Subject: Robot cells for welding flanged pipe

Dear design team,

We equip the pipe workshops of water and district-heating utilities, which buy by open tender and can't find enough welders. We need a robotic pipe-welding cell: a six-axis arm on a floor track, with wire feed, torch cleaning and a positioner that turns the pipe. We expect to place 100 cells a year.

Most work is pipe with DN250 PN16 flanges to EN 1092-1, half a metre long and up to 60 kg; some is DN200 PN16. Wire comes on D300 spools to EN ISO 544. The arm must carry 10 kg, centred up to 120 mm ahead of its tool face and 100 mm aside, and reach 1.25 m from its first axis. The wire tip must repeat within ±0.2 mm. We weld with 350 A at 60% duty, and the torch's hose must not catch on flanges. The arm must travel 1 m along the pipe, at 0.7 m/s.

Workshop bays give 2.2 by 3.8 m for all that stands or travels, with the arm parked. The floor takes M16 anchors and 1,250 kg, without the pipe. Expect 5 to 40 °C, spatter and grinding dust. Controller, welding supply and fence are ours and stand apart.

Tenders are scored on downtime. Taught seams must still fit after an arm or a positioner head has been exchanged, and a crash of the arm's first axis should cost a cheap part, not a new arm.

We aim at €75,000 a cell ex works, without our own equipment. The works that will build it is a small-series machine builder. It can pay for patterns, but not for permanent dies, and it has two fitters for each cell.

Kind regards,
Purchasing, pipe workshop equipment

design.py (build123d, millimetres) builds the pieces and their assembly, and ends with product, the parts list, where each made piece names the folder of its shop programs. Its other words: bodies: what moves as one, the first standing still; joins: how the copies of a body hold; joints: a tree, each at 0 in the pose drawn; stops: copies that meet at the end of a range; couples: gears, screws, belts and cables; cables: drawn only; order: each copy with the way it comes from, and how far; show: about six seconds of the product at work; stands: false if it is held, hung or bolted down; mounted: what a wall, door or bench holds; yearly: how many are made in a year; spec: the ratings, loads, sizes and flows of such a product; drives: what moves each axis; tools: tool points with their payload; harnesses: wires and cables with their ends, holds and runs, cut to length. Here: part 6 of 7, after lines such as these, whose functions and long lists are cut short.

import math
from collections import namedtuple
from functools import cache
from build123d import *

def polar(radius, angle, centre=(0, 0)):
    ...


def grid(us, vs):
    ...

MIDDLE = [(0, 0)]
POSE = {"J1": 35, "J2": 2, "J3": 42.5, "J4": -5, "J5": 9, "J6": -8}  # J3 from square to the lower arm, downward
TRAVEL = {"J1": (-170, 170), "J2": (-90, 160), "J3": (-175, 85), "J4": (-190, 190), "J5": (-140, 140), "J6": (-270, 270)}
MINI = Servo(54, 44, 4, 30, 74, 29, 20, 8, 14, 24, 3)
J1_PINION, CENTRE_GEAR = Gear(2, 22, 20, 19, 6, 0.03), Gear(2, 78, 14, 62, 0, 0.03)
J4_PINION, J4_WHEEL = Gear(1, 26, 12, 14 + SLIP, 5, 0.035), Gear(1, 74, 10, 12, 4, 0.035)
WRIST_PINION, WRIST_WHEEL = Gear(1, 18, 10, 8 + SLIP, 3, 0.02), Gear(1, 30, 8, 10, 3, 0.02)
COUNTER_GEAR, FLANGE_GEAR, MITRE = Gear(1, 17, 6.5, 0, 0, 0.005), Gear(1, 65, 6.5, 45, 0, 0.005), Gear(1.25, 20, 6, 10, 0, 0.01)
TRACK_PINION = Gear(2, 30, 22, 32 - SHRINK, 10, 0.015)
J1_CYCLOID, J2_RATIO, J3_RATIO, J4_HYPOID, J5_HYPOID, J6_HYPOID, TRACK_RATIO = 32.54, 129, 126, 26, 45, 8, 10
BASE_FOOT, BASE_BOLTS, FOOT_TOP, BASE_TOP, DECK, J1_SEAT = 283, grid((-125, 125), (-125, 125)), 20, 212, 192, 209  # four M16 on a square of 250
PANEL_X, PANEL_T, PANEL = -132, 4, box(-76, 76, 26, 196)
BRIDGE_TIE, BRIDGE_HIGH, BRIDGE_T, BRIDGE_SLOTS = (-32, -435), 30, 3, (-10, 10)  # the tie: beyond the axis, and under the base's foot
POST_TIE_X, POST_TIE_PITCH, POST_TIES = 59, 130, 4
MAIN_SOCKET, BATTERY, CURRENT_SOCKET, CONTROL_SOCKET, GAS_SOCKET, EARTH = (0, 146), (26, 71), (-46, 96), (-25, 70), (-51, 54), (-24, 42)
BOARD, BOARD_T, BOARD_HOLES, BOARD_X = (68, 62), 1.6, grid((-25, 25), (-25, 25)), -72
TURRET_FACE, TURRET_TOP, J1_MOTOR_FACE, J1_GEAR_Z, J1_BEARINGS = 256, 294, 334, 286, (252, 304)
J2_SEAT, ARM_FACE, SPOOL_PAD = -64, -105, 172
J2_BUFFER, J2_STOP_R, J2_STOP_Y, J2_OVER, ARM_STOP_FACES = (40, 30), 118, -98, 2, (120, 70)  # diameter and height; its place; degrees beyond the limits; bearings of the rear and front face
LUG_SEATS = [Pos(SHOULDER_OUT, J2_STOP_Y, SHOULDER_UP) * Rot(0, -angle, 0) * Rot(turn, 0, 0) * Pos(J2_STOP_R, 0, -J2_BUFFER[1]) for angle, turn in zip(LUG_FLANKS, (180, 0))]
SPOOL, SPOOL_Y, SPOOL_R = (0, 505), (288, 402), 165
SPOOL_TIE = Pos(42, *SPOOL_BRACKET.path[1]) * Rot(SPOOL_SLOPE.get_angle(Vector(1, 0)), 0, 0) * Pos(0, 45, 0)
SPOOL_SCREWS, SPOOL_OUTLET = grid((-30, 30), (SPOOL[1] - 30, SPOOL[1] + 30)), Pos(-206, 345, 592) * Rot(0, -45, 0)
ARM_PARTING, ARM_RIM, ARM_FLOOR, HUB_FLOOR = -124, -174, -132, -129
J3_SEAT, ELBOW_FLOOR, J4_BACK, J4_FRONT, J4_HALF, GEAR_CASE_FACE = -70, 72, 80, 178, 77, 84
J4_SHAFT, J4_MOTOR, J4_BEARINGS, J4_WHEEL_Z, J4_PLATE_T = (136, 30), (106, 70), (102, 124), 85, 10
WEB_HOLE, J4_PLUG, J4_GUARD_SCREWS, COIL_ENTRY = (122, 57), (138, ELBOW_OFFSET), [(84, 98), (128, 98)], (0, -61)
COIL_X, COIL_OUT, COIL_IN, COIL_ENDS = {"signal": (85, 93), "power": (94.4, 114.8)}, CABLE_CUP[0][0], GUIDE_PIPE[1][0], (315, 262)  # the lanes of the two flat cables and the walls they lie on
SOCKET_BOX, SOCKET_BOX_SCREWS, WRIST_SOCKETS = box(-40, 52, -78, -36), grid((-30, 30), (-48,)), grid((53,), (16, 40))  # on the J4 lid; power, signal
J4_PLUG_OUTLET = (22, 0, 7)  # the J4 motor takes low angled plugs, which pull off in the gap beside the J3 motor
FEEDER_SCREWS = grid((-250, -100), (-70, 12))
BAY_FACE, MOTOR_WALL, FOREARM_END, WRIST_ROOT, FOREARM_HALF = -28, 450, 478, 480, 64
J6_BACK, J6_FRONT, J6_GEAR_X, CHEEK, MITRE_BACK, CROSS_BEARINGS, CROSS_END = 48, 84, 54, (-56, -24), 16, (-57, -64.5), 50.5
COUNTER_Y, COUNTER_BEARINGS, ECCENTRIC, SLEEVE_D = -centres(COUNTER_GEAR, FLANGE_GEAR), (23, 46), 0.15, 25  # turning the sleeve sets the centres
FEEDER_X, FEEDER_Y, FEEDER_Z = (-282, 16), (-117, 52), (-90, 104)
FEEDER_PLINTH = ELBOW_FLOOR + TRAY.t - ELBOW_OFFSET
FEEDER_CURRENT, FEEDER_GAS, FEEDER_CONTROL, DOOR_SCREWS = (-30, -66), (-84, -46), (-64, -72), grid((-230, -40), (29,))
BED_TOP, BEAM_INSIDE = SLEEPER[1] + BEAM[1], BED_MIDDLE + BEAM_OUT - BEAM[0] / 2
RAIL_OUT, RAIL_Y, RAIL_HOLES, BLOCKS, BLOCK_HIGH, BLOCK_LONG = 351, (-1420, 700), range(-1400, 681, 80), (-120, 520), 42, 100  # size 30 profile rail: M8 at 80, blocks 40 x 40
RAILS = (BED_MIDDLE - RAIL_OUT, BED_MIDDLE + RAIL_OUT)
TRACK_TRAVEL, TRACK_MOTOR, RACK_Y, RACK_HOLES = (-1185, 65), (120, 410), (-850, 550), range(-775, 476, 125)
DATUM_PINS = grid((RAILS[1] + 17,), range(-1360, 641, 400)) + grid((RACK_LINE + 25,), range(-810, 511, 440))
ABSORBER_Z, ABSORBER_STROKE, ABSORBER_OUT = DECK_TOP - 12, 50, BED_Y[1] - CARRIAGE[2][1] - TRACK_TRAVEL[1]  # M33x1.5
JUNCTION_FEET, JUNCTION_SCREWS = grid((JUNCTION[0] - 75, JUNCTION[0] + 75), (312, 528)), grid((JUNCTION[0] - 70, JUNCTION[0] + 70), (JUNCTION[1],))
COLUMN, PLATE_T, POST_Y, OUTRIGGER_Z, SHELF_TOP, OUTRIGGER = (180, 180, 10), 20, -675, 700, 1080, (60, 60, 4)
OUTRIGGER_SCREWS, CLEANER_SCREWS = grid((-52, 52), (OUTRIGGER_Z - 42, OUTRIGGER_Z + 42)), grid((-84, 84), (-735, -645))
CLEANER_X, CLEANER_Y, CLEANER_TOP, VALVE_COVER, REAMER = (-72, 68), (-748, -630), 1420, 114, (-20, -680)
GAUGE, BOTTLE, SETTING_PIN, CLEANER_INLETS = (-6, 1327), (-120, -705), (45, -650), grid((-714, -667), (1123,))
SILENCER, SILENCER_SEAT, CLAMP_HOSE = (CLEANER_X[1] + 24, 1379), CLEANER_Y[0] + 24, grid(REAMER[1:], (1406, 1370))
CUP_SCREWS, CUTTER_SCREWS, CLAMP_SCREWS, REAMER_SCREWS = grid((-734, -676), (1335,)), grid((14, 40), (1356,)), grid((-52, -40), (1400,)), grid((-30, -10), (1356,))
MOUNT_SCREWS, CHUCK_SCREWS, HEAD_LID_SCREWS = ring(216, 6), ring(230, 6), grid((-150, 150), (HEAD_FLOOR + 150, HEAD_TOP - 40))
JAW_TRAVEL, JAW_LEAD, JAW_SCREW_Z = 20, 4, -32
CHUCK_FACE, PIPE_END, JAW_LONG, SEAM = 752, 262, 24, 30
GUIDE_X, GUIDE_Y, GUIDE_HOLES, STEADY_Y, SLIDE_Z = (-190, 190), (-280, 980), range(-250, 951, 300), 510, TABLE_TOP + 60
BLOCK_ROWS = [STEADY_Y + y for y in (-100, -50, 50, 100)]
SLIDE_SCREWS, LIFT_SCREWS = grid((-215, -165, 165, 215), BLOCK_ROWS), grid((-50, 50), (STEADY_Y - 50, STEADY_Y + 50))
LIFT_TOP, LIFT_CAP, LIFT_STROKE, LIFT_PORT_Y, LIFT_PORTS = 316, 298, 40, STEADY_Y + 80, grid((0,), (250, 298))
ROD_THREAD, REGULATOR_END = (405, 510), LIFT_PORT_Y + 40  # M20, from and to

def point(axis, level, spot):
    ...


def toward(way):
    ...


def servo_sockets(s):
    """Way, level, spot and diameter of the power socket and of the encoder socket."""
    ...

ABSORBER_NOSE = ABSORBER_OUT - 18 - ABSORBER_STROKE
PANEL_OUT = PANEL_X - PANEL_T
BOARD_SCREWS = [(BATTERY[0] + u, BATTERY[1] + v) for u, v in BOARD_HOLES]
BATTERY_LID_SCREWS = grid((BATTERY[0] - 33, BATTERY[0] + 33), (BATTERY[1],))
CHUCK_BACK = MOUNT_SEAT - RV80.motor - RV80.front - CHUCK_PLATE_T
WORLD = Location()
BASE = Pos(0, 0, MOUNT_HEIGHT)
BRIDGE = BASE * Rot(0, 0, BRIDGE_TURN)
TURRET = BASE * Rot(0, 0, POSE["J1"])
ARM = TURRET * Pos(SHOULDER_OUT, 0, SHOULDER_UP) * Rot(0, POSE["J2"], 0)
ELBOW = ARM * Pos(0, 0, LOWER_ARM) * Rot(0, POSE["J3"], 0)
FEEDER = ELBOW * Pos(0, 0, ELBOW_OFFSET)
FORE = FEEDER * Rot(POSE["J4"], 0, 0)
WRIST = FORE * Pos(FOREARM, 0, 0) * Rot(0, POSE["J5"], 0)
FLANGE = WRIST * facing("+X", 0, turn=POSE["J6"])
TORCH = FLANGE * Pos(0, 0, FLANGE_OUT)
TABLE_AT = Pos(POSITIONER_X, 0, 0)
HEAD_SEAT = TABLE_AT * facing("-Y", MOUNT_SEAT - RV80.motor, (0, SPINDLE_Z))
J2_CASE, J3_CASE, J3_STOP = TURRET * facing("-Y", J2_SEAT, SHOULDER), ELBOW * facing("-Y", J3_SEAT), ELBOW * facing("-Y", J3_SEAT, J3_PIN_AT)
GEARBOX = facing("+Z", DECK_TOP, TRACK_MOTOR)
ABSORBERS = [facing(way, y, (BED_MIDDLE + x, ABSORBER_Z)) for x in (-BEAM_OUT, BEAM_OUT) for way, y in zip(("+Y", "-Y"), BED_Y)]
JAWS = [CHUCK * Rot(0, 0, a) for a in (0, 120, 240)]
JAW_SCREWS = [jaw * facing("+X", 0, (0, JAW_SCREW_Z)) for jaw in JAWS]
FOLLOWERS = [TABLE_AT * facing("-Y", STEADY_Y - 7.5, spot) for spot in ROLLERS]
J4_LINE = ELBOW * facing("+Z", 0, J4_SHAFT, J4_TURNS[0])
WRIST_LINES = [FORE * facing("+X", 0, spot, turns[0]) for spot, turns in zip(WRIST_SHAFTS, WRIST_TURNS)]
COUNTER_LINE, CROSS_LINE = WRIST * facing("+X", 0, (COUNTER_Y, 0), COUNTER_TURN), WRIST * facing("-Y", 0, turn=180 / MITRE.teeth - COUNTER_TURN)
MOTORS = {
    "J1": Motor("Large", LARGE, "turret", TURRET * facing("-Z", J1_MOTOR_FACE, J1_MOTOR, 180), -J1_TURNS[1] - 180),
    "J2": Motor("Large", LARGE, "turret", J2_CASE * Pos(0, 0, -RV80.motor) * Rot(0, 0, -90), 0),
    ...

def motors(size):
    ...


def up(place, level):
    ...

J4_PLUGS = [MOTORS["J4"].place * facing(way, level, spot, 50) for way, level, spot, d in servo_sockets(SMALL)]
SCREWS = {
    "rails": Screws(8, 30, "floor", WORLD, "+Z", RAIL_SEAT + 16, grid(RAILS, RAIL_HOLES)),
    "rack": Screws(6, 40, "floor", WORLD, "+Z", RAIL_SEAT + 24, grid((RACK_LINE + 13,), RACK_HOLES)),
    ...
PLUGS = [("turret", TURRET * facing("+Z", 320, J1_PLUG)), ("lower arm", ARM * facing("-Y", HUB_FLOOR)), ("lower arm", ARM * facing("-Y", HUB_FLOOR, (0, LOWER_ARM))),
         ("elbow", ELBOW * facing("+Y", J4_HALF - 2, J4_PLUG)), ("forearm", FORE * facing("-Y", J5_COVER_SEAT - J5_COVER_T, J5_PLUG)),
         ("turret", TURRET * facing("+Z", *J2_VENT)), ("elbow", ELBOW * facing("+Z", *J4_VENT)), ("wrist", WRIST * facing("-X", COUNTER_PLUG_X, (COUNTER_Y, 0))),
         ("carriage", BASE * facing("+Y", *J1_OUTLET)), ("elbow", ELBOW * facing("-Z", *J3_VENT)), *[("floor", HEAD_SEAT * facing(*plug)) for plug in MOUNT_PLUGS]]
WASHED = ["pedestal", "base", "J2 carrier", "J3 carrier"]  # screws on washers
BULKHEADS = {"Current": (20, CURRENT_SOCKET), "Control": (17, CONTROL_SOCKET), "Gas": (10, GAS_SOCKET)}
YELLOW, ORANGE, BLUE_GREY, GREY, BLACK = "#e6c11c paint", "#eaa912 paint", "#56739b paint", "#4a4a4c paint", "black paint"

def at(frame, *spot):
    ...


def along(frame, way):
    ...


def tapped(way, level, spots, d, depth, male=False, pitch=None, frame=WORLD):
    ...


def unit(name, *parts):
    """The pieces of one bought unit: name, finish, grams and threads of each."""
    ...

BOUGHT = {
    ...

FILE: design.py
    **unit("washer ISO 7093 M8, 300 HV", ("Shaft washer", "steel", 6)), **unit("washer ISO 7093 M4, 300 HV", ("Mitre washer", "steel", 0.8)),
    **unit("parallel key DIN 6885 4x4x8", ("J4 key", "steel", 1)), **unit("parallel key DIN 6885 3x3x6", ("Wrist key", "steel", 0.4)),
    **unit("shim rings DIN 988 20x28, packed in steps of 0.05", ("J5 clamp shim", "steel", 2.3)), **unit("shim rings DIN 988 16x22, packed in steps of 0.05", ("J6 clamp shim", "steel", 1.4)),
    **unit("washer ISO 7094 M6", ("Pinion washer", "steel", 5)), **unit("P-clip 15 for M4", ("Hose clip", "zinc steel", 7)), **unit("spacer sleeve 6.4x10x14", ("Hub spacer", "zinc steel", 5)),
    **unit("adhesive flat-cable clip, convex foot", ("Cup clip", "white plastic", 0.6)), **unit("adhesive flat-cable clip, hollow foot", ("Pipe clip", "white plastic", 0.6)),
    **unit("screw plug M10x1.5 with a bonded seal", ("Grease plug", "blackened steel", 6, tapped("+Z", 0, MIDDLE, 10, 6, True))),
    **unit("eye bolt DIN 580 M10", ("Eye bolt", "zinc steel", 110, tapped("+Z", 0, MIDDLE, 10, 17, True))),
    **unit("stop buffer 40x30 with an M8 stud, urethane 95 Shore A", ("J2 buffer", "#c98a2c plastic", 70, tapped("+Z", 0, MIDDLE, 8, 20, True))),
    **unit("urethane spring 45x20x32, 95 Shore A", ("J3 buffer", "black plastic", 48)), **unit("washer ISO 7094 M8", ("Buffer washer", "blackened steel", 13)),
    **unit("conical stop buffer M6, 24x8, urethane on steel", ("J5 buffer", "black plastic", 10, tapped("+Z", 0, MIDDLE, 6, 8, True))),
    # A pair of absorbers takes the carriage's 130 J and the drive's 300 J with 8.6 kN, about 2 g
    **unit("hydraulic shock absorber M33x1.5, stroke 50, 330 J, spring return", ("Absorber body", "blackened steel", 470, tapped("+Z", ABSORBER_NOSE, MIDDLE, 33, ABSORBER_NOSE + 35, True, 1.5)),
           ("Absorber plunger", "steel", 120), ("Absorber nut", "blackened steel", 30, tapped("+Z", 6.5, MIDDLE, 33, 6.5, pitch=1.5))),
    **unit("closed energy chain 42x140, pitch 60, radius 95, 17 links, with dividers and end brackets", ("Energy chain", "black plastic", 2150), ("Chain foot", "zinc steel", 55)),
    **unit("welding cable plug 50-70, twist-lock, with a twin ferrule", ("Current plug", "black plastic", 110)), **unit("potted socket box IP67, M17 and M12", ("Socket box", "black plastic", 180)),
    **unit("linear guide, profile rail 30 with two blocks", ("Rail", "steel", 9400), ("Rail block", "steel", 900, tapped("+Z", BLOCK_HIGH, grid((-20, 20), (-20, 20)), 8, 12))),
    **unit("ground gear rack module 2, 24x24x1400", ("Rack", "blackened steel", 5700)),
    **unit("junction box 190x165x150 with terminals", ("Junction box", "black plastic", 1800, tapped("-Z", 0, JUNCTION_SCREWS, 6, 10))),
    **unit("heavy-duty connector size 16B, 72 contacts", ("Main socket", "#9a9c9e paint", 260), ("Main plug", "#9a9c9e paint", 380)),
    **unit("panel battery holder for four C cells", ("Battery box", "black plastic", 90, tapped("-X", PANEL_OUT - 7, BATTERY_LID_SCREWS, 3, 7), tapped("+X", BOARD_X, BOARD_SCREWS, 3, 8)), ("Battery lid", "black plastic", 15)),
    **unit("alkaline cell LR14 1.5 V", ("Cell", "steel", 66)),
    **{piece: entry for name, kind in (("Current", "insulated welding current panel socket 50-70, 350 A, with a twin ferrule"), ("Control", "panel socket M17, 8 poles"), ("Gas", "bulkhead union for 10 mm hose"))
       for piece, entry in unit(kind, (f"{name} socket", "brass", 3 * BULKHEADS[name][0], tapped("+Z", 14, MIDDLE, BULKHEADS[name][0], 13, True, 1)),
                                (f"{name} nut", "brass", 5, tapped("+Z", 4, MIDDLE, BULKHEADS[name][0], 4, pitch=1))).items()},
    **unit("robot wire feeder, four rolls, 42 V 90 W, with gas solenoid", ("Feeder case", "#4d4f4e paint", 2400, tapped("-Z", FEEDER_PLINTH, FEEDER_SCREWS, 8, 12),
           tapped("+Y", FEEDER_Y[1] - 2, DOOR_SCREWS, 4, 10), tapped("-X", FEEDER_X[0], [FEEDER_GAS], 10, 10)), ("Feeder door", YELLOW, 350),
           ("Wire drive", "black plastic", 3200), ("Gas valve", "brass", 55, tapped("-X", FEEDER_X[0], [FEEDER_GAS], 10, 8, True))),
    **unit("covered spool holder with a D300 spool of wire", ("Spool case", "black plastic", 2200, tapped("-Y", SPOOL_Y[0] - 4, SPOOL_SCREWS, 8, 12), tapped("+Z", 0, MIDDLE, 12, 14, frame=SPOOL_OUTLET)),
           ("Wire spool", "copper", 15000), ("Conduit coupling", "steel", 60, tapped("+Z", 0, MIDDLE, 12, 10, True))),
    **unit("torch flange adapter", ("Torch adapter", "black plastic", 150, tapped("+Z", 18, MIDDLE, 40, 16, pitch=1.5))),
    **unit("robot MIG torch 350 A with collision mount", ("Torch body", "black plastic", 1200, tapped("+Z", 18, MIDDLE, 40, 14, True, 1.5)), ("Torch neck", "black plastic", 350),
           ("Nozzle", "#4a3a32 paint", 70), ("Contact tip", "copper", 35)),
    **unit("torch cleaning station 24 V, 6 bar, with sprayer and wire cutter",
           ("Cleaner case", "#1f3a9c paint", 7500, tapped("+Z", CLEANER_TOP, [SETTING_PIN], 8, 10), tapped("+X", CLEANER_X[1], CLEANER_INLETS, 12, 10), tapped("-Z", 1291, [BOTTLE], 12, 10),
            tapped("-X", CLEANER_X[0], CUP_SCREWS, 5, 8), tapped("+Y", CLEANER_Y[1], CUTTER_SCREWS, 5, 6), tapped("-Z", SHELF_TOP, CLEANER_SCREWS, 8, 10), tapped("-Y", SILENCER_SEAT, [SILENCER], 5, 7)),
           ("Regulator", "black plastic", 350, tapped("-Y", -818, [GAUGE], 10, 10)), ("Gauge dial", "white plastic", 20, tapped("+Z", 0, MIDDLE, 10, 8, True)),
           ("Fluid bottle", "#dcdcd4 plastic", 900, tapped("-Z", 1290, [BOTTLE], 12, 10, True)), ("Spray cup", "#dededf plastic", 300), ("Wire cutter", "aluminium", 900),
           ("Nozzle clamp", "steel", 900, tapped("+Y", CLEANER_Y[1] - 6, CLAMP_SCREWS, 5, 8)), ("Reamer drive", "steel", 2400, tapped("+Y", CLEANER_Y[1] - 6, REAMER_SCREWS, 5, 8)),
           ("Silencer", "brass", 18, tapped("-Y", SILENCER_SEAT, [SILENCER], 5, 5, True)), ("Clamp hose", "black plastic", 8),
           ("Setting pin", "brass", 60, tapped("+Z", 0, MIDDLE, 8, 8, True)), ("Cleaner inlet", "chrome", 40, tapped("+Z", 0, MIDDLE, 12, 8, True))),
    # The steady is locked where this pipe needs it: its travel along the rails and the hose for that travel are left out
    **unit("three-jaw welding chuck 500, with a self-locking lead screw to each jaw", ("Chuck", "steel", 58000, tapped("-Z", CHUCK_FACE - CHUCK_BACK, CHUCK_SCREWS, 10, 20)),
           ("Chuck jaw", "steel", 800), ("Jaw screw", "steel", 480)),
    **unit("sprung welding earth brush 400 A, copper-graphite 32x40, in an insulated holder", ("Brush holder", "copper", 1400), ("Earth brush", "copper", 230)),
    "Pipe": {"bought": "flanged pipe spool DN250 PN16", "finish": "#77726f paint", "grams": 52000, "prop": True},
    **unit("supported round rail 30 with an open ball-bushing block", ("Round rail", "steel", 8500), ("Open block", "aluminium", 1300, tapped("+Z", 60, grid((-25, 25), BLOCK_ROWS), 8, 16))),
    **unit("air cylinder, bore 100, stroke 40, low friction, with non-rotating rod",
           ("Lift cylinder", "aluminium", 2900, tapped("-Z", SLIDE_Z + 12, LIFT_SCREWS, 8, 16), tapped("+Z", LIFT_TOP, LIFT_SCREWS, 8, 16), tapped("+Y", LIFT_PORT_Y, LIFT_PORTS[:1], 10, 10, pitch=1)),
           ("Lift rod", "chrome", 1500, tapped("+Z", ROD_THREAD[1], [(0, STEADY_Y)], 20, ROD_THREAD[1] - ROD_THREAD[0], True))),
    **unit("precision air regulator 0.1 to 2 bar, relieving, with reverse flow", ("Lift regulator", "aluminium", 140, tapped("+Y", LIFT_PORT_Y, LIFT_PORTS[:1], 10, 8, True, 1))),
    **unit("needle-bearing cam follower 32x14, short M12 stud", ("Cam follower", "steel", 40, tapped("+Z", 0, MIDDLE, 12, 15, True)), ("Follower roller", "steel", 60)),
    **{f"Screw M{d}x{length}": {"bought": f"ISO4762 M{d}x{length}", "finish": "blackened steel"} for d, length, *rest in SCREWS.values()},
}


def n(piece, *numbers):
    return [f"{piece}-{k}" for k in numbers]


def one(*pieces):
    return [piece if piece[0] == "@" or "-" in piece else f"{piece}-1" for piece in pieces]


def screw_names(key):
    size, sets = SCREWS[key][:2], list(SCREWS)
    before = sum(len(SCREWS[k].spots) for k in sets[:sets.index(key)] if SCREWS[k][:2] == size)
    return n("Screw M{}x{}".format(*size), *range(before + 1, before + 1 + len(SCREWS[key].spots)))


def washer_names(key):
    before = sum(len(SCREWS[k].spots) for k in WASHED[:WASHED.index(key)] if SCREWS[k].d == SCREWS[key].d)
    return n(f"Washer M{SCREWS[key].d}", *range(before + 1, before + 1 + len(SCREWS[key].spots)))


def motor_names(axis, parts=("stator", "rotor", "brake", "encoder")):
    size = MOTORS[axis].size
    return [f"{size} {part}-{motors(size).index(axis) + 1}" for part in parts]


def rings(kind, k):
    return [f"{kind} inner-{k}", f"{kind} outer-{k}"]


CLEANER = one("Cleaner case", "Regulator", "Silencer", "Clamp hose", "Gauge dial", "Fluid bottle", "Spray cup", "Wire cutter", "Nozzle clamp", "Reamer drive", "Setting pin", "Cleaner inlet-1", "Cleaner inlet-2")
FEEDER_UNIT, SPOOL_UNIT, TORCH_UNIT = one("Feeder case", "Feeder door", "Wire drive", "Gas valve"), one("Spool case", "Wire spool", "Conduit coupling"), one("Torch body", "Torch neck", "Nozzle", "Contact tip")
HEAD_SIDES = one("Head side", "Head gland side")
BODIES = {
    "floor": one("Right beam"),
    "carriage": one("Carriage", "Pinion guard", *n("Rail block", 1, 2, 3, 4), *n("Supply saddle", 1, 3), "Energy chain", "Window trim", "Jack block", "Jack screw", "Jack nut", "Name plate", "Tube bush", "J1 stop",
                    *n("Large dowel", 1, 2, 3, 4), *n("Base dowel", 1, 2),
                    "Gearbox case", "Motor hood", "Hood back", *n("Hood side", 1, 2), "Junction stand", "Junction box", "Pedestal foot", "Column", "Pedestal top",
                    "Outrigger plate", "Outrigger arm", "Outrigger post", "Outrigger brace", "Cleaner shelf", *n("Hose clip", 1, 2, 3, 4), *CLEANER, "Base", "Connector panel", "Panel tab", "Earth nut", "Main socket", "Main plug", "Battery box", "Battery lid",
                    *n("Cell", 1, 2, 3, 4), "Encoder board", *[f"{name} {part}" for name in BULKHEADS for part in ("socket", "nut")], "Cable tube", "Deck bush", "Bridge head", "Bridge post", "Base bridge", "J1 carrier", "Bearing 6814 outer-1"),
    "track pinion": one("Track pinion", "Gearbox output"),
    "track rotor": one("Gearbox input"),
    "turret": one("Turret", "J1 case", "Bearing 6814 outer-2", "J1 seal", "J1 guard", "J1 guard side", "Eye bolt", "J1 stop pin", *n("J2 buffer", 1, 2), "Tie bridge-1", "Spool bracket", *SPOOL_UNIT, "Large case-1", *n("Large O ring", 1, 2)),
    "centre gear": one("Centre gear", *n("Bearing 6814 inner", 1, 2)),
    "J1 rotor": one("J1 pinion", "Pinion washer"),
    "lower arm": one("Lower arm", "Large carrier-1", "J3 carrier", "Arm cover", "Hub cover", *n("Hub spacer", 1, 2), *n("Cable saddle", 1, 2)),
    "J2 rotor": one("Large input gear-1"),
    "elbow": one("Elbow", "J3 case", "Medium O ring", "Small O ring", "Tie bridge-2", *n("Bearing 7001 outer", 1, 2), "J4 spacer", "J4 keeper", "J4 motor plate", *n("J4 dowel", 1, 2), "J4 guard", "J4 guard front", *n("J4 bearing outer", 1, 2), "J4 O ring", "J4 cap",
                 "J4 power plug", "J4 signal plug", "J4 front seal", "Cable cup", "Cup clip", "J4 rear seal", "J4 lid", "Socket box", "J3 stop pin", "J3 buffer", "Buffer washer", "Feeder tray", *FEEDER_UNIT, "Current plug"),
    "J3 rotor": one("J3 input gear"),
    "J4 shaft": one("J4 hypoid pinion", "Large mesh shim-1", *n("Bearing 7001 inner", 1, 2), "J4 inner spacer-1", "J4 shim-1", "J4 key", "J4 wheel", "Shaft washer-1", "Shaft nut-1"),
    "J4 rotor": one("J4 pinion"),
    "forearm": one("Forearm", "J4 spindle", *n("J4 bearing inner", 1, 2), "J4 ring shim", "J4 ring gear", "Guide pipe", "Pipe clip", "Pipe rim", "Rim screw", "Edge bush", "Bay seal", "Bay gasket", "Bay lid", "Conduit cover",
                   "Wrist plate", "Wrist arm", "J5 buffer", *n("Dowel", 1, 2), *n("Bearing 7001 outer", 3, 4), "J4 spacer-2", "J5 spacer", "Bearing 6001 outer", *n("Bearing 7900 outer", 1, 2), "Counter spacer-1", "Wrist spacer",
                   "Bearing 6900 outer", "J5 clamp shim", "J6 clamp shim", "Wrist bearing outer-1", "Wrist seal-1", "J5 sleeve", "J5 O ring", "J5 cover", *n("Wrist O ring", 1, 2)),
    "J5 shaft": one("J5 hypoid pinion", "Large mesh shim-2", *n("Bearing 7001 inner", 3, 4), "J4 inner spacer-2", "J5 inner spacer", "Bearing 6001 inner", "J4 shim-2", "Wrist key-1", "Wrist wheel-1", "Shaft washer-2", "Shaft nut-2"),
    "J6 shaft": one("J6 hypoid pinion", "Small mesh shim-1", *n("Bearing 7900 inner", 1, 2), "Counter inner spacer-1", *n("Wrist inner spacer", 1, 2), "Bearing 6900 inner", "Wrist shim-1", "Wrist key-2", "Wrist wheel-2",
                    "Shaft washer-3", "Shaft nut-3"),
    "J5 rotor": one("Wrist pinion-1"),
    "J6 rotor": one("Wrist pinion-2"),
    "wrist": one("Wrist housing", "Seal ring", "Wrist bearing inner-1", "J5 ring shim", "J5 ring gear", *n("Bearing 7900 outer", 3, 4, 5, 6), "Counter spacer-2", "Counter sleeve", "Counter keeper", "Set screw", "Sealing cap",
                 "Wrist bearing outer-2", "Wrist seal-2", "J6 rear seal", "J6 gasket", "J6 cap"),
    "cross shaft": one("J6 ring gear", "Small mesh shim-2", "Cross spacer", "Mitre gear-2", "Mitre washer-2", *n("Bearing 7900 inner", 5, 6)),
    "countershaft": one("Countershaft", "Mitre gear-1", "Mitre washer", "Wrist shim-2", "Counter inner spacer-2", *n("Bearing 7900 inner", 3, 4)),
    "flange": one("Tool flange", "Wrist bearing inner-2", "J6 nut", "Dowel-3", "Torch adapter", *TORCH_UNIT),
    "chuck": one("Chuck", "Chuck plate", "Spindle cap", "Large carrier-2", "Pipe"),
    "lift": one("Lift rod", "Post nut", "Setting sleeve", "Steady post", "Post screw", "Cradle", *n("Cam follower", 1, 2)),
    **{f"{body} {k}": n(piece, k) for body, piece, count in (("jaw", "Chuck jaw", 3), ("jaw screw", "Jaw screw", 3), ("roller", "Follower roller", 2), ("absorber", "Absorber plunger", 4)) for k in range(1, count + 1)},
    "positioner rotor": one("Large input gear-2"),
}
for key, screw_set in SCREWS.items():
    BODIES[screw_set.body] += screw_names(key) + (washer_names(key) if key in WASHED else [])
for key, motor in MOTORS.items():
    BODIES[motor.body] += motor_names(key, ("stator", "brake", "encoder"))
    BODIES[f"{key} rotor"] += motor_names(key, ("rotor",))
for key, (plug_body, plug_place) in enumerate(PLUGS, 1):
    BODIES[plug_body] += n("Grease plug", key)


def join(kind, piece, *others):
    return [[*one(piece, other), kind] for other in others]


# Frames are MAG welded, sheet guards TIG welded.
JOINS = [
    *join("weld", "Left beam", *n("Sleeper", 1, 2, 3), *n("Anchor gusset", 1, 3, 5), *n("End stop", 1, 2)), *join("weld", "Right beam", *n("Sleeper", 1, 2, 3), *n("Anchor gusset", 2, 4, 6), *n("End stop", 3, 4)),
    *join("weld", "Left beam", "Left pad"), *join("weld", "Right beam", "Right pad"), *join("press", "Right pad", *n("Datum pin", *range(1, len(DATUM_PINS) + 1))),
    *[pair for k in range(1, 7) for pair in join("weld", f"Sleeper-{(k + 1) // 2}", f"Anchor sleeve-{k}", f"Anchor gusset-{k}")], *join("press", "Carriage", "Window trim"),
    *join("weld", "Supply tray", *n("Sleeper", 2, 3)), *join("weld", "Chain trough", *n("Sleeper", 1, 2)), *join("press", "Chain trough", *n("Trough stud", 1, 2, 3, 4)),
    *join("weld", "Positioner bed", *n("Bed foot", 1, 2, 3, 4), *n("Foot gusset", 1, 2, 3, 4)), *[[f"Bed foot-{k}", f"Foot gusset-{k}", "weld"] for k in (1, 2, 3, 4)],
    *join("weld", "Column", "Pedestal foot", "Pedestal top"), *join("weld", "Outrigger arm", "Outrigger plate", "Outrigger post", "Outrigger brace"), *join("weld", "Outrigger post", "Outrigger brace", "Cleaner shelf"),
    *join("weld", "Motor hood", "Hood back", *n("Hood side", 1, 2)), *join("weld", "Hood back", *n("Hood side", 1, 2)), *join("weld", "J1 guard", "J1 guard side"), *join("weld", "J4 guard", "J4 guard front"),
    *join("weld", "Foot plate", *n("Stand face", 1, 2), *n("Stand side", 1, 2)), *join("weld", "Stand top", *n("Stand face", 1, 2), *n("Stand side", 1, 2)),
    *join("weld", "Stand face-1", *n("Stand side", 1, 2)), *join("weld", "Stand face-2", *n("Stand side", 1, 2)),
    *join("weld", "Head foot", "Head front", "Head back", *HEAD_SIDES), *join("weld", "Head top", "Head front", "Head back", *HEAD_SIDES),
    *join("weld", "Head front", "Mount ring", *HEAD_SIDES), *join("weld", "Head back", *HEAD_SIDES), *join("weld", "Steady post", "Cradle"), *join("weld", "Connector panel", "Panel tab"),
    *join("weld", "Bridge post", "Bridge head", "Base bridge"), *join("press", "Base", "Deck bush"),
    *join("glue", "Cable cup", "Cup clip"), *join("glue", "Guide pipe", "Pipe clip"), *join("press", "Track pinion", "Gearbox output"),  # the pinion is keyed and shrunk on
    *join("press", "Centre gear", *n("Bearing 6814 inner", 1, 2)), *join("press", "Turret", "J1 seal", "J1 stop pin"), *join("press", "Cable tube", "Tube bush"),
    *join("glue", "J4 pinion", "Small rotor"), *join("glue", "Wrist pinion-1", "Wrist rotor-1"), *join("glue", "Wrist pinion-2", "Wrist rotor-2"),  # keyed, with retaining compound
    *join("press", "J4 hypoid pinion", "Bearing 7001 inner-2"), *join("press", "J4 cap", "J4 front seal"), *join("press", "Cable cup", "J4 rear seal"), *join("press", "Pipe rim", "Edge bush"),
    *join("press", "Elbow", "J3 stop pin", *n("J4 dowel", 1, 2)), *join("press", "J4 spindle", *n("J4 bearing inner", 1, 2)), *join("press", "Forearm", "Bay seal"), *join("press", "Feeder case", "Current plug"),
    *join("press", "J5 hypoid pinion", "Bearing 7001 inner-4"), *join("press", "J6 hypoid pinion", "Bearing 7900 inner-2"),
    *join("press", "Countershaft", *n("Bearing 7900 inner", 3, 4), "Mitre gear-1"), *join("press", "J6 ring gear", *n("Bearing 7900 inner", 5, 6), "Mitre gear-2"),
    *join("press", "Wrist arm", "Wrist seal-1", *n("Dowel", 1, 2)), *join("press", "Wrist housing", "Seal ring", "Wrist bearing inner-1", "J6 rear seal", "Sealing cap", *n("Bearing 7900 outer", 5, 6)),
    *join("press", "Chuck plate", "Spindle cap"), *join("press", "Cleaner case", "Clamp hose"), *join("press", "Head gland side", *n("Head gland", 1, 2, 3)),
    *[pair for k, piece in enumerate(("Base", "Carriage", "Positioner bed", "Stand top"), 1) for pair in join("press", piece, *n("Large dowel", 2 * k - 1, 2 * k))], *join("press", "Pedestal top", *n("Base dowel", 1, 2)),
    *join("press", "J6 cap", "Wrist seal-2"), *join("press", "Tool flange", "Wrist bearing inner-2", "Dowel-3"), *join("press", "Head front", "Return grommet"),
]


def hinge(name, on, moves, frame, way="+Z"):
    travel = {"range": [end - POSE[name] for end in TRAVEL[name]]} if name in TRAVEL else {}
    return {"name": name, "type": "hinge", "on": on, "moves": moves, "at": at(frame), "axis": along(frame, way), **travel}


def slide(name, on, frame, way, travel, **words):
    return {"name": name, "type": "slide", "on": on, "moves": name, "at": at(frame), "axis": along(frame, way), "range": travel, **words}


def stop(joint, where, *pieces):
    return {"joint": joint, "at": where, "between": one(*pieces)}

JOINTS = [
    {"name": "track", "type": "slide", "on": "floor", "moves": "carriage", "at": [RAILS[1], BLOCKS[0], BED_TOP + 20], "axis": [0, 1, 0], "range": TRACK_TRAVEL},
    hinge("J1", "carriage", "turret", up(TURRET, TURRET_FACE - 20)), hinge("J2", "turret", "lower arm", ARM * Pos(0, J2_SEAT - 12, 0), "+Y"), hinge("J3", "lower arm", "elbow", ELBOW * Pos(0, J3_SEAT - 10, 0), "+Y"),
    hinge("J4", "elbow", "forearm", FORE * Pos(J4_FRONT - 4, 0, 0), "+X"), hinge("J5", "forearm", "wrist", WRIST, "+Y"), hinge("J6", "wrist", "flange", up(FLANGE, J6_FRONT - 4)),
    hinge("positioner", "floor", "chuck", HEAD_SEAT),
    hinge("track pinion", "carriage", "track pinion", GEARBOX), hinge("centre gear", "turret", "centre gear", up(TURRET, J1_BEARINGS[1])), hinge("J4 shaft", "elbow", "J4 shaft", up(J4_LINE, J4_BEARINGS[0])),
    *[hinge(f"{axis} shaft", "forearm", f"{axis} shaft", up(line, WRIST_ROOT)) for axis, line in zip(("J5", "J6"), WRIST_LINES)],
    hinge("countershaft", "wrist", "countershaft", up(COUNTER_LINE, COUNTER_BEARINGS[1])), hinge("cross shaft", "wrist", "cross shaft", up(CROSS_LINE, -CROSS_BEARINGS[1])),
    *[hinge(f"{axis} rotor", m.body, f"{axis} rotor", m.place) for axis, m in MOTORS.items()],
    *[slide(f"absorber {k}", "floor", up(place, ABSORBER_NOSE - 10), "-Z", (0, ABSORBER_STROKE)) for k, place in enumerate(ABSORBERS, 1)],
    *[{**hinge(f"jaw screw {k}", "chuck", f"jaw screw {k}", up(place, 246)), "range": (0, 360 * JAW_TRAVEL / JAW_LEAD), "holds_by": [f"Jaw screw-{k}", f"Chuck jaw-{k}"]} for k, place in enumerate(JAW_SCREWS, 1)],
    *[slide(f"jaw {k}", "chuck", place * Pos(190, 0, -14), "+X", (0, JAW_TRAVEL)) for k, place in enumerate(JAWS, 1)],
    slide("lift", "floor", TABLE_AT * Pos(0, STEADY_Y, LIFT_TOP), "+Z", (-LIFT_STROKE, 0)), *[hinge(f"roller {k}", "lift", f"roller {k}", up(place, 7.5)) for k, place in enumerate(FOLLOWERS, 1)],
]
# Degrees beyond the limits, what meets at the lower and at the upper one, and what it meets.
BUFFERS = {"J1": (0.94, 2 * ["J1 stop pin"], "J1 stop"), "J2": (J2_OVER + 0.05, n("J2 buffer", 1, 2), "Lower arm"), "J3": (1.4, 2 * ["J3 buffer"], "Lower arm"), "J5": (0.45, 2 * ["J5 buffer"], "Wrist housing")}
STOPS = [
    *[stop(axis, limit + way * over - POSE[axis], buffer, piece) for axis, (over, pair, piece) in BUFFERS.items() for way, limit, buffer in zip((-1, 1), TRAVEL[axis], pair)],
    stop("track", TRACK_TRAVEL[0], "Carriage", "Absorber plunger-3"), stop("track", TRACK_TRAVEL[1], "Carriage", "Absorber plunger-4"),
    *[stop(f"absorber {k}", way, f"Absorber plunger-{k}", f"Absorber body-{k}") for k, way in grid((1, 2, 3, 4), (0, ABSORBER_STROKE))],
    *[stop(f"jaw {k}", way, f"Chuck jaw-{k}", piece) for k in (1, 2, 3) for way, piece in ((0, "Pipe"), (JAW_TRAVEL, "Chuck"))],
    *[stop("lift", way, "Lift rod", "Lift cylinder") for way in (-LIFT_STROKE, 0)],
]


def couple(follows, drive, ratio, follower, driver, **more):
    return {"follows": follows, "drive": drive, "ratio": ratio, "between": one(follower, driver), **more}


COUPLES = [
    couple("track pinion", "track", -360 / (math.pi * TRACK_PINION.module * TRACK_PINION.teeth), "Track pinion", "Rack"),
    couple("track rotor", "track pinion", -TRACK_RATIO, "Gearbox input", "Gearbox output", unit=True),
    couple("centre gear", "J1", -J1_CYCLOID, "Centre gear", "J1 carrier", unit=True),
    couple("J1 rotor", "centre gear", CENTRE_GEAR.teeth / J1_PINION.teeth, "J1 pinion", "Centre gear"),
    couple("J2 rotor", "J2", -J2_RATIO, "Large input gear-1", "Large carrier-1", unit=True),
    couple("J3 rotor", "J3", J3_RATIO, "J3 input gear", "J3 carrier", unit=True),
    couple("J4 shaft", "J4", J4_HYPOID, "J4 hypoid pinion", "J4 ring gear", unit=True),
    couple("J4 rotor", "J4 shaft", -J4_WHEEL.teeth / J4_PINION.teeth, "J4 pinion", "J4 wheel"),
    couple("J5 shaft", "J5", J5_HYPOID, "J5 hypoid pinion", "J5 ring gear", unit=True),
    couple("J5 rotor", "J5 shaft", -WRIST_WHEEL.teeth / WRIST_PINION.teeth, "Wrist pinion-1", "Wrist wheel-1"),
    couple("countershaft", "J6", -FLANGE_GEAR.teeth / COUNTER_GEAR.teeth, "Countershaft", "Tool flange"),
    couple("cross shaft", "countershaft", -1, "Mitre gear-2", "Mitre gear-1"),
    couple("J6 shaft", "cross shaft", J6_HYPOID, "J6 hypoid pinion", "J6 ring gear", unit=True),
    couple("J6 rotor", "J6 shaft", -WRIST_WHEEL.teeth / WRIST_PINION.teeth, "Wrist pinion-2", "Wrist wheel-2"),
    couple("positioner rotor", "positioner", J2_RATIO, "Large input gear-2", "Large carrier-2", unit=True),
    *[couple(f"jaw {k}", f"jaw screw {k}", JAW_LEAD / 360, f"Chuck jaw-{k}", f"Jaw screw-{k}", unit=True) for k in (1, 2, 3)],
]

# Rated and peak torque at the joint (N on the track), and speed: the least of what motor, reducer, pinion bearings and mitre gears bear.
RATINGS = {"track": (2400, 6000, 800), "J1": (490, 1225, 210), "J2": (784, 1960, 190), "J3": (245, 612, 210), "J4": (62, 120, 400), "J5": (28, 48, 400), "J6": (12, 19, 600), "positioner": (784, 1960, 70)}
DRIVES = [{"joint": axis, "by": motor_names(axis, ("stator", "rotor")), "rated": rated, "peak": peak, "speed": speed, "brake": True, **({"with": "J5"} if axis == "J6" else {})}
          for axis, (rated, peak, speed) in RATINGS.items()] + [{"joint": "lift", "by": one("Lift cylinder", "Lift rod"), "rated": 600, "peak": 630, "speed": 100}]  # at the regulator's 0.8 bar


# ---------------------------------------------------------------- order of assembly
def put(pieces, frame=WORLD, way="+Z", travel=100):
    return {"put": one(*([pieces] if isinstance(pieces, str) else pieces)), "from": along(frame, way), "travel": travel}


def led(pieces, frame, *moves):
    return {"put": one(*([pieces] if isinstance(pieces, str) else pieces)), "path": [list(Vector(at(frame, *move)) - frame.position) for move in moves]}


def each(pieces, frame=WORLD, way="+Z", travel=100):
    return [put(piece, frame, way, travel) for piece in pieces]


def fasten(key, travel=0, aside=None):
    s = SCREWS[key]
    return led(screw_names(key), s.frame, toward(s.way) * travel, aside) if aside else put(screw_names(key), s.frame, s.way, travel or s.length + 25)


def group(name, first, *steps):
    return {"group": name, "steps": [{"put": one(*([first] if isinstance(first, str) else first))}, *steps]}


def motor_steps(axis, *parts):
    """A motor takes its O-ring and gear on the bench, and then goes in along its shaft."""
    place, end_screw = MOTORS[axis].place, [fasten(f"{axis} gear")] if f"{axis} gear" in SCREWS else []
    return [group(f"{axis} motor", motor_names(axis), *each(parts, place, travel=120), *end_screw), put(f"@{axis} motor", place, "-Z", 300), fasten(f"{axis} motor")]


def cartridge(axis, line, *stack):
    return [group(f"{axis} cartridge", f"{axis} hypoid pinion", *each(stack, line, "-Z", 135)), put(f"@{axis} cartridge", line, "-Z", 180)]


def on_washers(key):
    s = SCREWS[key]
    return [put(washer_names(key), s.frame, s.way, 60), fasten(key)]


ARM_ORDER = [
    put("Cable tube"), fasten("cable tube"), put(n("Large dowel", 1, 2)), put("J1 stop"), fasten("J1 stop"),
    group("centre", "Centre gear", put(rings("Bearing 6814", 1), way="-Z"), put(rings("Bearing 6814", 2))),
    group("turret", "Turret", *each(["J1 stop pin", "J1 seal", "@centre", ["J1 carrier", "J1 case"]], way="-Z"), fasten("J1 under"), fasten("J1 case")),
    put("@turret", travel=150), fasten("J1 carrier", 230), put("Tube bush"), put("Deck bush", way="-Z", travel=230),
    group("bridge", "Bridge post", put("Bridge head"), put("Base bridge", BRIDGE, "-X")), put("@bridge", way="-Z", travel=230), fasten("base bridge", 230),
    put(["Large case-1", "Large carrier-1"], J2_CASE), fasten("J2 case"),
    *motor_steps("J2", "Large O ring-2", "Large input gear-1"), *motor_steps("J1", "Large O ring-1", "J1 pinion", "Pinion washer"),
    put("Eye bolt"), put("Tie bridge-1", TURRET, "-Y"), fasten("turret bridge"),
    put("Lower arm", ARM, "-Y"), *on_washers("J2 carrier"),
    group("forearm", "Forearm", *[step for k, axis in ((1, "J5"), (2, "J6")) for step in (
        group(f"{axis} motor", motor_names(axis), *each([f"Wrist O ring-{k}", f"Wrist pinion-{k}"], FORE, "+X")), led(f"@{axis} motor", FORE, (-25, 0, 0), (0, 120, 0)))], fasten("wrist motors")),
    group("elbow", "Elbow", put("J3 stop pin", ELBOW, "-Y"), put(["J3 case", "J3 carrier"], J3_CASE), fasten("J3 case"),
          group("spindle", "J4 spindle", *each([rings("J4 bearing", 2), rings("J4 bearing", 1)], FORE, "-X")), *each(["@spindle", "J4 O ring"], FORE, "+X"),
          group("J4 cap", "J4 cap", put("J4 front seal", FORE, "+X")), put("@J4 cap", FORE, "+X"), fasten("J4 cap"),
          put("Guide pipe", FORE, "+X", 150), put("@forearm", FORE, "+X"), *each(["J4 ring shim", "J4 ring gear"], FORE, "-X", 120), fasten("J4 ring", 140),
          group("J4 cartridge", "J4 hypoid pinion", *each(["Large mesh shim-1", rings("Bearing 7001", 2), "J4 inner spacer", "J4 spacer", rings("Bearing 7001", 1), "J4 shim"], ELBOW, "-Z"), put("J4 key", J4_LINE, "+X", 20)),
          *each(["@J4 cartridge", "J4 keeper"], ELBOW, "-Z"), fasten("J4 keeper"), *each(["J4 wheel", "Shaft washer-1", "Shaft nut-1", n("J4 dowel", 1, 2), "J4 motor plate"], ELBOW, "-Z"), fasten("J4 plate"),
          *motor_steps("J4", "Small O ring", "J4 pinion"), *motor_steps("J3", "Medium O ring", "J3 input gear"),
          group("cup", "Cable cup", put("J4 rear seal", FORE, "+X")), *each(["@cup", ["Cup clip", "Pipe clip"], "Pipe rim"], FORE, "-X"), fasten("cup"), put("Rim screw", FORE, "+Y", 70),
          *each(["J4 lid", "Edge bush"], FORE, "-X"), fasten("J4 lid"),
          put("Tie bridge-2", ELBOW, "-Y"), fasten("elbow bridge"), *each(["J3 buffer", "Buffer washer"], ELBOW, "-Y"), fasten("J3 buffer")),
    put("@elbow", ELBOW, "+Y"), *on_washers("J3 carrier"),
    group("hand", "Wrist housing", *each(["Seal ring", rings("Bearing 7900", 6)], WRIST, "-Y"), *each(["Cross spacer", rings("Bearing 7900", 5)], WRIST, "+Y"), put("J6 rear seal", WRIST, "+X")),
    group("wrist", "Wrist arm", put("J5 buffer", FORE, "+Y"), put("Wrist seal-1", FORE, "-Y"), put(rings("Wrist bearing", 1), FORE, "-Y"), put("@hand", FORE, "+Y"),
          *each(["J5 ring shim", "J5 ring gear"], FORE, "-Y"), fasten("J5 ring", 50), *each(["Small mesh shim-2", "J6 ring gear"], FORE, "-Y"),
          *each(["Mitre gear-2", "Mitre washer-2"], WRIST, "+Y"), fasten("cross mitre", 60), put("Mitre gear-1", WRIST, "+Y"),
          group("counter", "Countershaft", *each([rings("Bearing 7900", 4), "Counter inner spacer-2", "Counter spacer-2", rings("Bearing 7900", 3), "Counter sleeve", "Wrist shim-2"], WRIST, "-X")),
          *each(["@counter", "Counter keeper"], WRIST, "+X"), fasten("counter keeper", 60), led("Mitre washer", WRIST, (-4, 0, 0), (0, 60, 0)), fasten("mitre", 70),
          group("flange", "Tool flange", *each([rings("Wrist bearing", 2), "J6 nut"], WRIST, "-X"), put("Dowel-3", WRIST, "+X")), put("@flange", WRIST, "+X"),
          put("Set screw", WRIST, "+Y", 20), put("Sealing cap", WRIST, "+Y"),
          put("J6 gasket", WRIST, "+X"), group("J6 cap", "J6 cap", put("Wrist seal-2", WRIST, "+X")), put("@J6 cap", WRIST, "+X"), fasten("J6 cap"), put("J5 sleeve", FORE, "-Y"),
          *cartridge("J5", WRIST_LINES[0], "Large mesh shim-2", rings("Bearing 7001", 4), "J4 inner spacer-2", "J4 spacer-2", rings("Bearing 7001", 3), "J5 inner spacer", "J5 spacer", rings("Bearing 6001", 1)),
          *cartridge("J6", WRIST_LINES[1], "Small mesh shim-1", rings("Bearing 7900", 2), "Counter inner spacer-1", "Counter spacer-1", rings("Bearing 7900", 1), *n("Wrist inner spacer", 2, 1), "Wrist spacer",
                     rings("Bearing 6900", 1)),
          *each(["J5 O ring", "J5 cover"], FORE, "-Y"), fasten("J5 cover"), fasten("J5 vent"),
          *each([n("Dowel", 1, 2), ["J5 clamp shim", "J6 clamp shim"], "Wrist plate", ["J4 shim-2", "Wrist shim-1"]], FORE, "-X"), *[put(f"Wrist key-{k}", line, "+X", 20) for k, line in enumerate(WRIST_LINES, 1)],
          *each([n("Wrist wheel", 1, 2), n("Shaft washer", 2, 3), n("Shaft nut", 2, 3)], FORE, "-X")),
    put("@wrist", FORE, "+X"), fasten("wrist arm", 22, (0, -120, 0)),
    *[put(f"Grease plug-{k}", place, travel=50) for k, (body, place) in enumerate(PLUGS, 1) if body != "floor"],
    put("Feeder tray", ELBOW, "-X"), fasten("tray"), put("Socket box", FORE, "-X"), fasten("socket box"), put(FEEDER_UNIT, ELBOW), fasten("feeder"), fasten("feeder door"), put("Current plug", ELBOW, "-X"),
    group("panel", "Connector panel", put("Panel tab", way="+X"), put(["Main socket", "Main plug"], way="-X"), fasten("main socket", 10), put("Battery box", way="-X"), fasten("battery box"), put("Encoder board", way="+X"), fasten("board"),
          put([f"{name} socket" for name in BULKHEADS], way="-X"), put([f"{name} nut" for name in BULKHEADS], way="+X"), fasten("earth"), put("Earth nut", way="+X")),
    put("@panel", way="-X", travel=120), fasten("panel"), put(n("Cell", 1, 2, 3, 4), way="-X"), put("Battery lid", way="-X"), fasten("battery lid"),
    *each([n("Hub spacer", 1, 2), "Hub cover"], ARM, "-Y"), fasten("hub cover"), put("Arm cover", ARM, "-Y"), fasten("arm cover"), put(n("Cable saddle", 1, 2), ARM, "-Y"), fasten("saddles"),
    group("J1 guard", "J1 guard", put("J1 guard side", TURRET, "-Y")), led("@J1 guard", TURRET, (0, 0, 15), (-8, 0, 0), (0, 0, 220)), fasten("J1 guard"), fasten("J1 guard side"),
    *[put(f"J2 buffer-{k}", TURRET * seat, travel=40) for k, seat in enumerate(LUG_SEATS, 1)],
    *[led(f"J4 {kind} plug", ELBOW, (-8, 0, 0), (0, 0, -100)) for kind in ("power", "signal")],
    group("J4 guard", "J4 guard", put("J4 guard front", ELBOW, "+X")), put("@J4 guard", ELBOW, "-Z", 180), fasten("J4 guard"),
    *each(["Bay seal", "Bay gasket", "Bay lid"], FORE, "+Y"), fasten("bay lid"), fasten("bay sides"), put("Conduit cover", FORE, "+Y", 160), fasten("cover top"), fasten("cover bottom"),
]
COVERED = [screw for screw, (x, y) in zip(screw_names("rails"), SCREWS["rails"].spots) if y in BLOCKS]  # the blocks are pushed aside for these
ORDER = [
    {"put": n("Sleeper", 1, 2, 3)}, put(n("Anchor sleeve", 1, 3, 5), way="-X"), put(n("Anchor sleeve", 2, 4, 6), way="+X"), group("trough", "Chain trough", put(n("Trough stud", 1, 2, 3, 4), way="-Z")),
    put(["Left beam", "Right beam"]), put(["Left pad", "Right pad"]), *each(["@trough", "Supply tray"], travel=200), put(n("End stop", 1, 2, 3, 4)),
    put(n("Anchor gusset", *range(1, 7))), put(n("Datum pin", *range(1, len(DATUM_PINS) + 1))),
    put(["Rail-1", *n("Rail block", 1, 2)], travel=150), put(["Rail-2", *n("Rail block", 3, 4)], travel=150), put([s for s in screw_names("rails") if s not in COVERED], travel=50),
    {**put(COVERED, travel=50), "aside": {block: [0, BLOCK_LONG, 0] for block in n("Rail block", 1, 2, 3, 4)}}, put("Rack"), fasten("rack"),
    *[step for k, place in enumerate(ABSORBERS, 1) for step in (put([f"Absorber body-{k}", f"Absorber plunger-{k}", f"Absorber nut-{2 * k - 1}"], place, travel=60), put(f"Absorber nut-{2 * k}", place, "-Z"))],
    put(n("Chain foot", 1, 2)), put(n("Trough nut", 3, 4), travel=60),
    fasten("bed earth"), group("carriage", "Carriage", put("Pinion guard", way="-Z"), fasten("pinion guard"), put("Energy chain", way="-Z"), fasten("chain", 60), put("Window trim")), put("@carriage", travel=250), fasten("blocks"),
    put("Track guard-1", way="-X"), fasten("left guard"), put("Track guard-2", way="+X"), fasten("right guard"),
    group("track gear", ["Gearbox case", "Gearbox input", "Gearbox output"], put("Track pinion", way="-Z")), put("@track gear"),
    put("Jack block"), fasten("jack block"), group("jack", "Jack screw", put("Jack nut", way="+X")), put("@jack", way="-X"), fasten("gearbox"), put(motor_names("track")), fasten("track motor"),
    group("pedestal", "Pedestal foot", put("Column"), put("Pedestal top"), put(n("Base dowel", 1, 2))), put(n("Large dowel", 3, 4)), put("@pedestal"), *on_washers("pedestal"), put("Name plate", way="+X"), fasten("name plate"),
    group("hood", "Motor hood", put("Hood back", way="+Y"), put("Hood side-1", way="-X"), put("Hood side-2", way="+X")), put("@hood", travel=400), fasten("hood"),
    group("junction", "Junction stand", put("Junction box"), fasten("junction box")), put("@junction"), fasten("junction stand"),
    group("arm", "Base", *ARM_ORDER), put("@arm", travel=550), *[led(piece, BASE, (0, 0, 45), (2 * x, 2 * y, 0)) for piece, (x, y) in zip(washer_names("base") + screw_names("base"), 2 * BASE_BOLTS)],
    put("Torch adapter", TORCH), fasten("torch"), put(TORCH_UNIT, TORCH),
    group("spool", "Spool bracket", put(SPOOL_UNIT, TURRET, "+Y"), fasten("spool")), put("@spool", TURRET, "+Y"), fasten("spool bracket"),
    group("outrigger", "Outrigger arm", put("Outrigger plate", way="+Y"), put("Outrigger post", way="-Y"), put("Outrigger brace", way=(0, 1, 1)), put("Cleaner shelf")), put("@outrigger", way="-Y"), fasten("outrigger"),
    put(CLEANER), fasten("cleaner"), fasten("spray cup"), fasten("cutter"), fasten("cleaner works"), put(n("Hose clip", 1, 2, 3, 4), way="+X"), fasten("clips"),
    put("Supply saddle-1", way="-Z", travel=60), fasten("carriage saddle", 60), put("Supply saddle-2"), put(n("Trough nut", 1, 2), travel=60), put("Supply saddle-3", way="-X"), fasten("column saddle", 60),
    group("bed", "Positioner bed", put(n("Bed foot", 1, 2), way="-X"), put(n("Bed foot", 3, 4), way="+X"), put(n("Foot gusset", 1, 2, 3, 4))), put("@bed", way="+X"),
    group("stand", "Foot plate", fasten("frame earth"), put(n("Stand face", 1, 2)), put(n("Stand side", 1, 2), travel=400), put("Stand top")), put(n("Large dowel", 5, 6)), put("@stand"),
    fasten("stand"), led(n("Stand nut", 1, 2, 3, 4), WORLD, (0, 0, -20), (0, 400, 0)),
    group("headstock", "Head foot", put(["Head front", "Head back"]), put(HEAD_SIDES, travel=650), put("Head top"), put("Mount ring", way="-Y")), put(n("Large dowel", 7, 8)), put("@headstock"), fasten("headstock"), put(n("Head gland", 1, 2, 3), way="+X"),
    put("Reducer mount", HEAD_SEAT), fasten("mount"), put(["Large case-2", "Large carrier-2"], HEAD_SEAT), fasten("head case"), *motor_steps("positioner", "Large O ring-3", "Large input gear-2"),
    *[put(f"Grease plug-{k}", place, travel=50) for k, (body, place) in enumerate(PLUGS, 1) if body == "floor"],
    group("chuck", ["Chuck", *n("Chuck jaw", 1, 2, 3), *n("Jaw screw", 1, 2, 3)], put("Chuck plate", way="+Y"), fasten("chuck"), put("Spindle cap", way="-Y", travel=200)),
    led("@chuck", WORLD, (0, -18, 0), (600, 0, 0)), fasten("head carrier", 220),
    group("brush", "Brush holder", put("Earth brush")), put("@brush", way="-Z"), put("Return grommet", way="-Y", travel=40), fasten("brush"),
    put(["Round rail-1", "Open block-1"]), put(["Round rail-2", "Open block-2"]), fasten("guides", 400),
    group("post", "Steady post", put("Cradle"), *[put([f"Cam follower-{k}", f"Follower roller-{k}"], way="-Y") for k in (1, 2)]),
    group("cylinder", ["Lift cylinder", "Lift rod"], put("Lift regulator", way="+Y")),
    group("steady", "Steady slide", put("@cylinder"), fasten("lift"), put("Lift plate", travel=220), fasten("lift plate"), *each(["Post nut", "Setting sleeve", "@post"]), put("Post screw", way="+Y")), put("@steady"), fasten("slide"),
    put("Steady lock", way="-Y"), fasten("lock foot"), fasten("lock top"),
    put("Head lid", way="+Y"), fasten("head lid"), led("Pipe", WORLD, (0, -JAW_LONG - 1, 0), (600, 0, 240)),
]


# ---------------------------------------------------------------- wiring
# Controller and welding supply stand in cabinets of their own, with the breakers, fuses, stop button and air valves; their cables come in at the ends of the track and of the positioner.
#   200 V, three phases and earth from one amplifier an axis: J1, J2, track and positioner 9 A on 1.5 mm2; J3 5 A on 0.75; J4 2.6 A on 0.5; J5 and J6 1.2 A on 0.5, across J4 in a 600 V flat cable of their own on 0.34.
#   24 V from the controller's brake output, 0.3 to 0.8 A a brake, beside each motor's phases. The stop circuit drops both rails on two channels, and the brakes close.
#   5 V, 0.1 A an encoder, with one serial pair each, twisted and screened from motor to controller, through the encoder board; 6 V from four cells keeps the counts.
#   Gas, and 42 V 2.2 A with valve, tacho and collision switch, to the feeder; 24 V and 6 bar to the cleaner; air to both sides of the steady's cylinder, to the lifting side through its regulator.
#   Welding current, 350 A at 60%, on two fine-stranded 35 mm2 torsion leads through the arm to a plug on the feeder, and back from pipe and chuck through the brush on 70 mm2, so that it passes no bearing.
#   Arm, track bed and positioner have an earth wire each.
def end(on, by, frame, spot, out, **words):
    return {"on": one(on)[0], "by": by, "at": at(frame, *spot), "out": along(frame, out), **{k: along(frame, v) if k in ("exit", "row") else v for k, v in words.items()}}


def hold(frame, spot, way, **words):
    return {"at": at(frame, *spot), "along": along(frame, way), **{k: along(frame, v) if k == "row" else v for k, v in words.items()}}


def past(frame, *spots):
    return [at(frame, *spot) for spot in spots]


def sleeved(*via):
    return {"via": list(via), "cover": "sleeve"}


def motor_ends(axis, power, signal, **words):
    motor, parts = MOTORS[axis], ("encoder" if MOTORS[axis].servo is MINI else "brake", "encoder")
    return {f"{axis} {kind}": end(part, by, motor.place, point(way, level, spot), way, row="+Y", fitted_in_place=by != "mould", keyed="axis number on a sleeve", **words)
            for kind, by, part, (way, level, spot, d) in zip(("power", "signal"), (power, signal), motor_names(axis, parts), servo_sockets(motor.servo))}


ARM_AXES = list(TRAVEL)
PHASES = {"J1": (1.5, 9), "J2": (1.5, 9), "J3": (0.75, 5), "J4": (0.5, 2.6), "J5": (0.5, 1.2), "J6": (0.5, 1.2), "track": (1.5, 9), "positioner": (1.5, 9)}  # mm2, A
SCREEN = ("SCREEN", "grey", 0.14, 0)  # the drain wire; the screens are earthed at the controller
ENCODER_CABLE = "3x2x0.14 screened twisted-pair robot cable"


def power_cores(axis):
    """Net, colour, mm2 and amps at pins 1 to 6 of a motor."""
    size, amps = PHASES[axis]
    return ([(f"{axis}_{phase}", colour, size, amps) for phase, colour in zip("UVW", ("red", "white", "black"))] + [(f"{axis}_PE", "green-yellow", size, 0)]
            + [(f"{axis}_BRAKE_{pole}", colour, 0.5, 0.8 if size > 0.5 else 0.3) for pole, colour in zip("AB", ("brown", "blue"))])


def signal_cores(axis):
    return [("+5V", "red", 0.14, 0.1), ("GND", "black", 0.14, 0.1), ("VBAT", "orange", 0.14, 0), (f"{axis}_SD", "blue", 0.14, 0), (f"{axis}_XSD", "white", 0.14, 0), SCREEN]


def cable(kind, start, finish, cores, first=(1, 1), **words):
    return {"kind": kind, "from": start, "to": finish, "cores": [[net, str(first[0] + k), str(first[1] + k), f"{colour} {size} mm2", amps] for k, (net, colour, size, amps) in enumerate(cores)], **words}


def wires(start, finish, cores, first=(1, 1), grade="flex"):
    return [[net, f"{start}.{first[0] + k}", f"{finish}.{first[1] + k}", f"{size} mm2 {grade} {colour}", amps] for k, (net, colour, size, amps) in enumerate(cores)]


LINK_CORES = [("+5V", "red", 0.25, 0.6), ("GND", "black", 0.25, 0.6)] + [core for axis in ARM_AXES for core in signal_cores(axis)[3:5]] + [SCREEN]
FEEDER_CORES = [("FEED_A", "red", 0.5, 2.2), ("FEED_B", "black", 0.5, 2.2), ("VALVE_A", "brown", 0.5, 0.3), ("VALVE_B", "blue", 0.5, 0.3),
                ("TACHO_A", "white", 0.5, 0), ("TACHO_B", "grey", 0.5, 0), ("SHOCK_A", "orange", 0.5, 0), ("SHOCK_B", "violet", 0.5, 0)]
WRIST_PINS = {"J5": 1, "J6": 7}  # first pin in each of the two flat cables
COIL = [polar(r, a) for r, a in grid((COIL_OUT - 1.6,), range(-30, 51, 20)) + [(63, 70), (45, 90)] + grid((COIL_IN + 1.6,), range(65, -86, -30))]
BAY_PLUG, BAY_WAY = (274, -65), Vector(47, -10, 0)
FOLD_DROP = 1.2  # a flat cable is folded under itself, and drops by so many thicknesses onto the guide pipe
BOW_Z = -170  # here the slack of the lines through J1 bows into the corner of the column that no screw enters


def post_ties(side, above):
    """Down one side of the bridge's post. above: the last one's height over the bridge's tie."""
    return {f"post {k}": hold(BRIDGE, (POST_TIE_X, side, BRIDGE_TIE[1] + above + (POST_TIES - k) * POST_TIE_PITCH), "-Z", tie="Bridge post-1") for k in range(1, POST_TIES + 1)}


def bridge_tie(side):
    return hold(BRIDGE, (BRIDGE_TIE[0], side, BRIDGE_TIE[1]), "+Z", tie="Base bridge-1")


def down_the_post(side, turn):
    """From the post's top tie to its last, and in a half turn of that length to the bridge."""
    down = [step for k in range(1, POST_TIES) for step in (f"post {k}", POST_TIE_PITCH)]
    return [*down, f"post {POST_TIES}", turn, *past(BRIDGE, ((POST_TIE_X + BRIDGE_TIE[0]) / 2, side, BRIDGE_TIE[1] - 54)), "bridge"]


# The lines are tied to the bridge with J1 at the middle of its range, and rise from there to the turret as three loose strands, greased in the bushes.
# Inside the base every lead has a service loop: the panel draws out 120 with its board, and all its plugs and terminals are then in the open.
ARM_HARNESS = {
    "name": "Arm", "after": "@panel",
    "ends": {
        "main": end("Main plug", "heavy-duty 72", BASE, (PANEL_X + 6, *MAIN_SOCKET), "+X", drawn="Main socket-1", row="+Y", fitted_in_place=True),
        "link": {"board": "Encoder board-1", "ref": "J7"},
        **{f"{axis} board": {"board": "Encoder board-1", "ref": axis, "keyed": "axis number on a sleeve"} for axis in ARM_AXES},
        **motor_ends("J1", "M23 6", "M12 8", exit="+Z"), **motor_ends("J2", "M23 6", "M12 8", exit="-Z"), **motor_ends("J3", "M17 6", "M12 8", exit="+Z"),
        **{f"J4 {kind}": end(part, "push-pull 6", place, J4_PLUG_OUTLET, "+X", drawn=f"J4 {kind} plug-1", fitted_in_place=True)
           for kind, part, place in zip(("power", "signal"), ("Small brake", "Small encoder"), J4_PLUGS)},
        **{f"wrist {kind}": end("Socket box", by, FEEDER, (*spot, SOCKET_BOX[0][1] - 6), "-Z", fitted_in_place=True) for kind, by, spot in zip(("power", "signal"), ("M17 12", "M12 12"), WRIST_SOCKETS)},
    },
    "holds": {
        "fan": hold(BASE, (-8, 52, 88), (1, 0.9, 0.3)), **post_ties(23.5, 30), "bridge": bridge_tie(12.5),
        "J1": hold(TURRET, (-87, 18, 395), "+Y", tie="J1 guard-1"), "J2": hold(TURRET * SPOOL_TIE, (0, 0, 9), "+X", tie="Spool bracket-1"),
        "turret": hold(TURRET, (-33, -140, 306), "-Y", tie="Tie bridge-1"),
        "arm low": hold(ARM, (0, ARM_RIM + 10, 165), "+Z", tie="Arm cover-1"), "arm high": hold(ARM, (0, ARM_RIM + 10, 480), "+Z", tie="Arm cover-1"),
        "elbow": hold(ELBOW, (WEB_HOLE[0], -92, 59), "+Y", tie="Tie bridge-2"), "fork": hold(ELBOW, (108, -22, 46), (-1, 1, -0.3)),
        "J3": hold(ELBOW, (22, 50, -76), (-1, 2, -0.5)), "J4": hold(ELBOW, (74, 20, 32), (-0.4, 1, -0.6)),
    },
    "runs": [
        sleeved("main", 380, *past(BASE, (-60, 25, 150), (-10, 80, 162), (58, 86, 140), (66, 80, 65)), "post 1"), ["main", 190, *past(BASE, (-50, -8, 125), (-30, 0, 75)), "link"],
        sleeved("fan", 195, *past(BASE, (28, 90, 95), (32, 90, 45)), "post 1"), *[[f"{axis} board", length, "fan"] for axis, length in zip(ARM_AXES, (70, 60, 69, 59, 71, 61))],
        sleeved(*down_the_post(18, 188)),
        sleeved("bridge", 950, *past(BASE, (-30, 55, BOW_Z)), *past(TURRET, (8, 14, 210), (0, 15, 335), (-40, -4, 405)), "J1", 130, "J1 power"), ["J1", 185, *past(TURRET, (-112, 70, 420)), "J1 signal"],
        sleeved("J1", 287, *past(TURRET, (-80, 140, 388), (-40, 202, 381)), "J2", 162, *past(TURRET, (110, 218, 360)), "J2 power"), ["J2", 175, *past(TURRET, (120, 255, 380)), "J2 signal"],
        sleeved("bridge", 1000, *past(BASE, (-55, 45, BOW_Z)), *past(TURRET, (15, -3, 210), (13, -5, 335), (-2, -30, 395), (-32, -70, 380)), "turret"),
        {"via": ["turret", 560, *past(TURRET, (10, -205, 290), (120, -205, 360), (152, -180, 520)), "arm low", 316, "arm high",
                 480, *past(ARM, (-8, -175, 590), (25, -230, 625), (130, -215, 580)), "elbow"], "cover": "grey sleeve"},
        sleeved("elbow", 78, "fork", 180, *past(ELBOW, (70, 14, -30)), "J3", 75, "J3 power"), ["J3", 120, *past(ELBOW, (22, 110, -70)), "J3 signal"],
        sleeved("fork", 57, "J4", 46, "J4 power"), ["J4", 66, "J4 signal"], sleeved("fork", 85, "wrist power"), ["fork", 105, "wrist signal"],
    ],
    "wires": [wire for k, axis in enumerate(ARM_AXES) for wire in wires("main", "wrist power" if axis in WRIST_PINS else f"{axis} power", power_cores(axis), (6 * k + 1, WRIST_PINS.get(axis, 1)))],
    "cables": [
        *[cable(ENCODER_CABLE, f"{axis} board", "wrist signal" if axis in WRIST_PINS else f"{axis} signal", signal_cores(axis), (1, WRIST_PINS.get(axis, 1))) for axis in ARM_AXES],
        cable("8x2x0.14 screened twisted-pair cable", "main", "link", LINK_CORES, (73 - len(LINK_CORES), 1)),
    ],
}
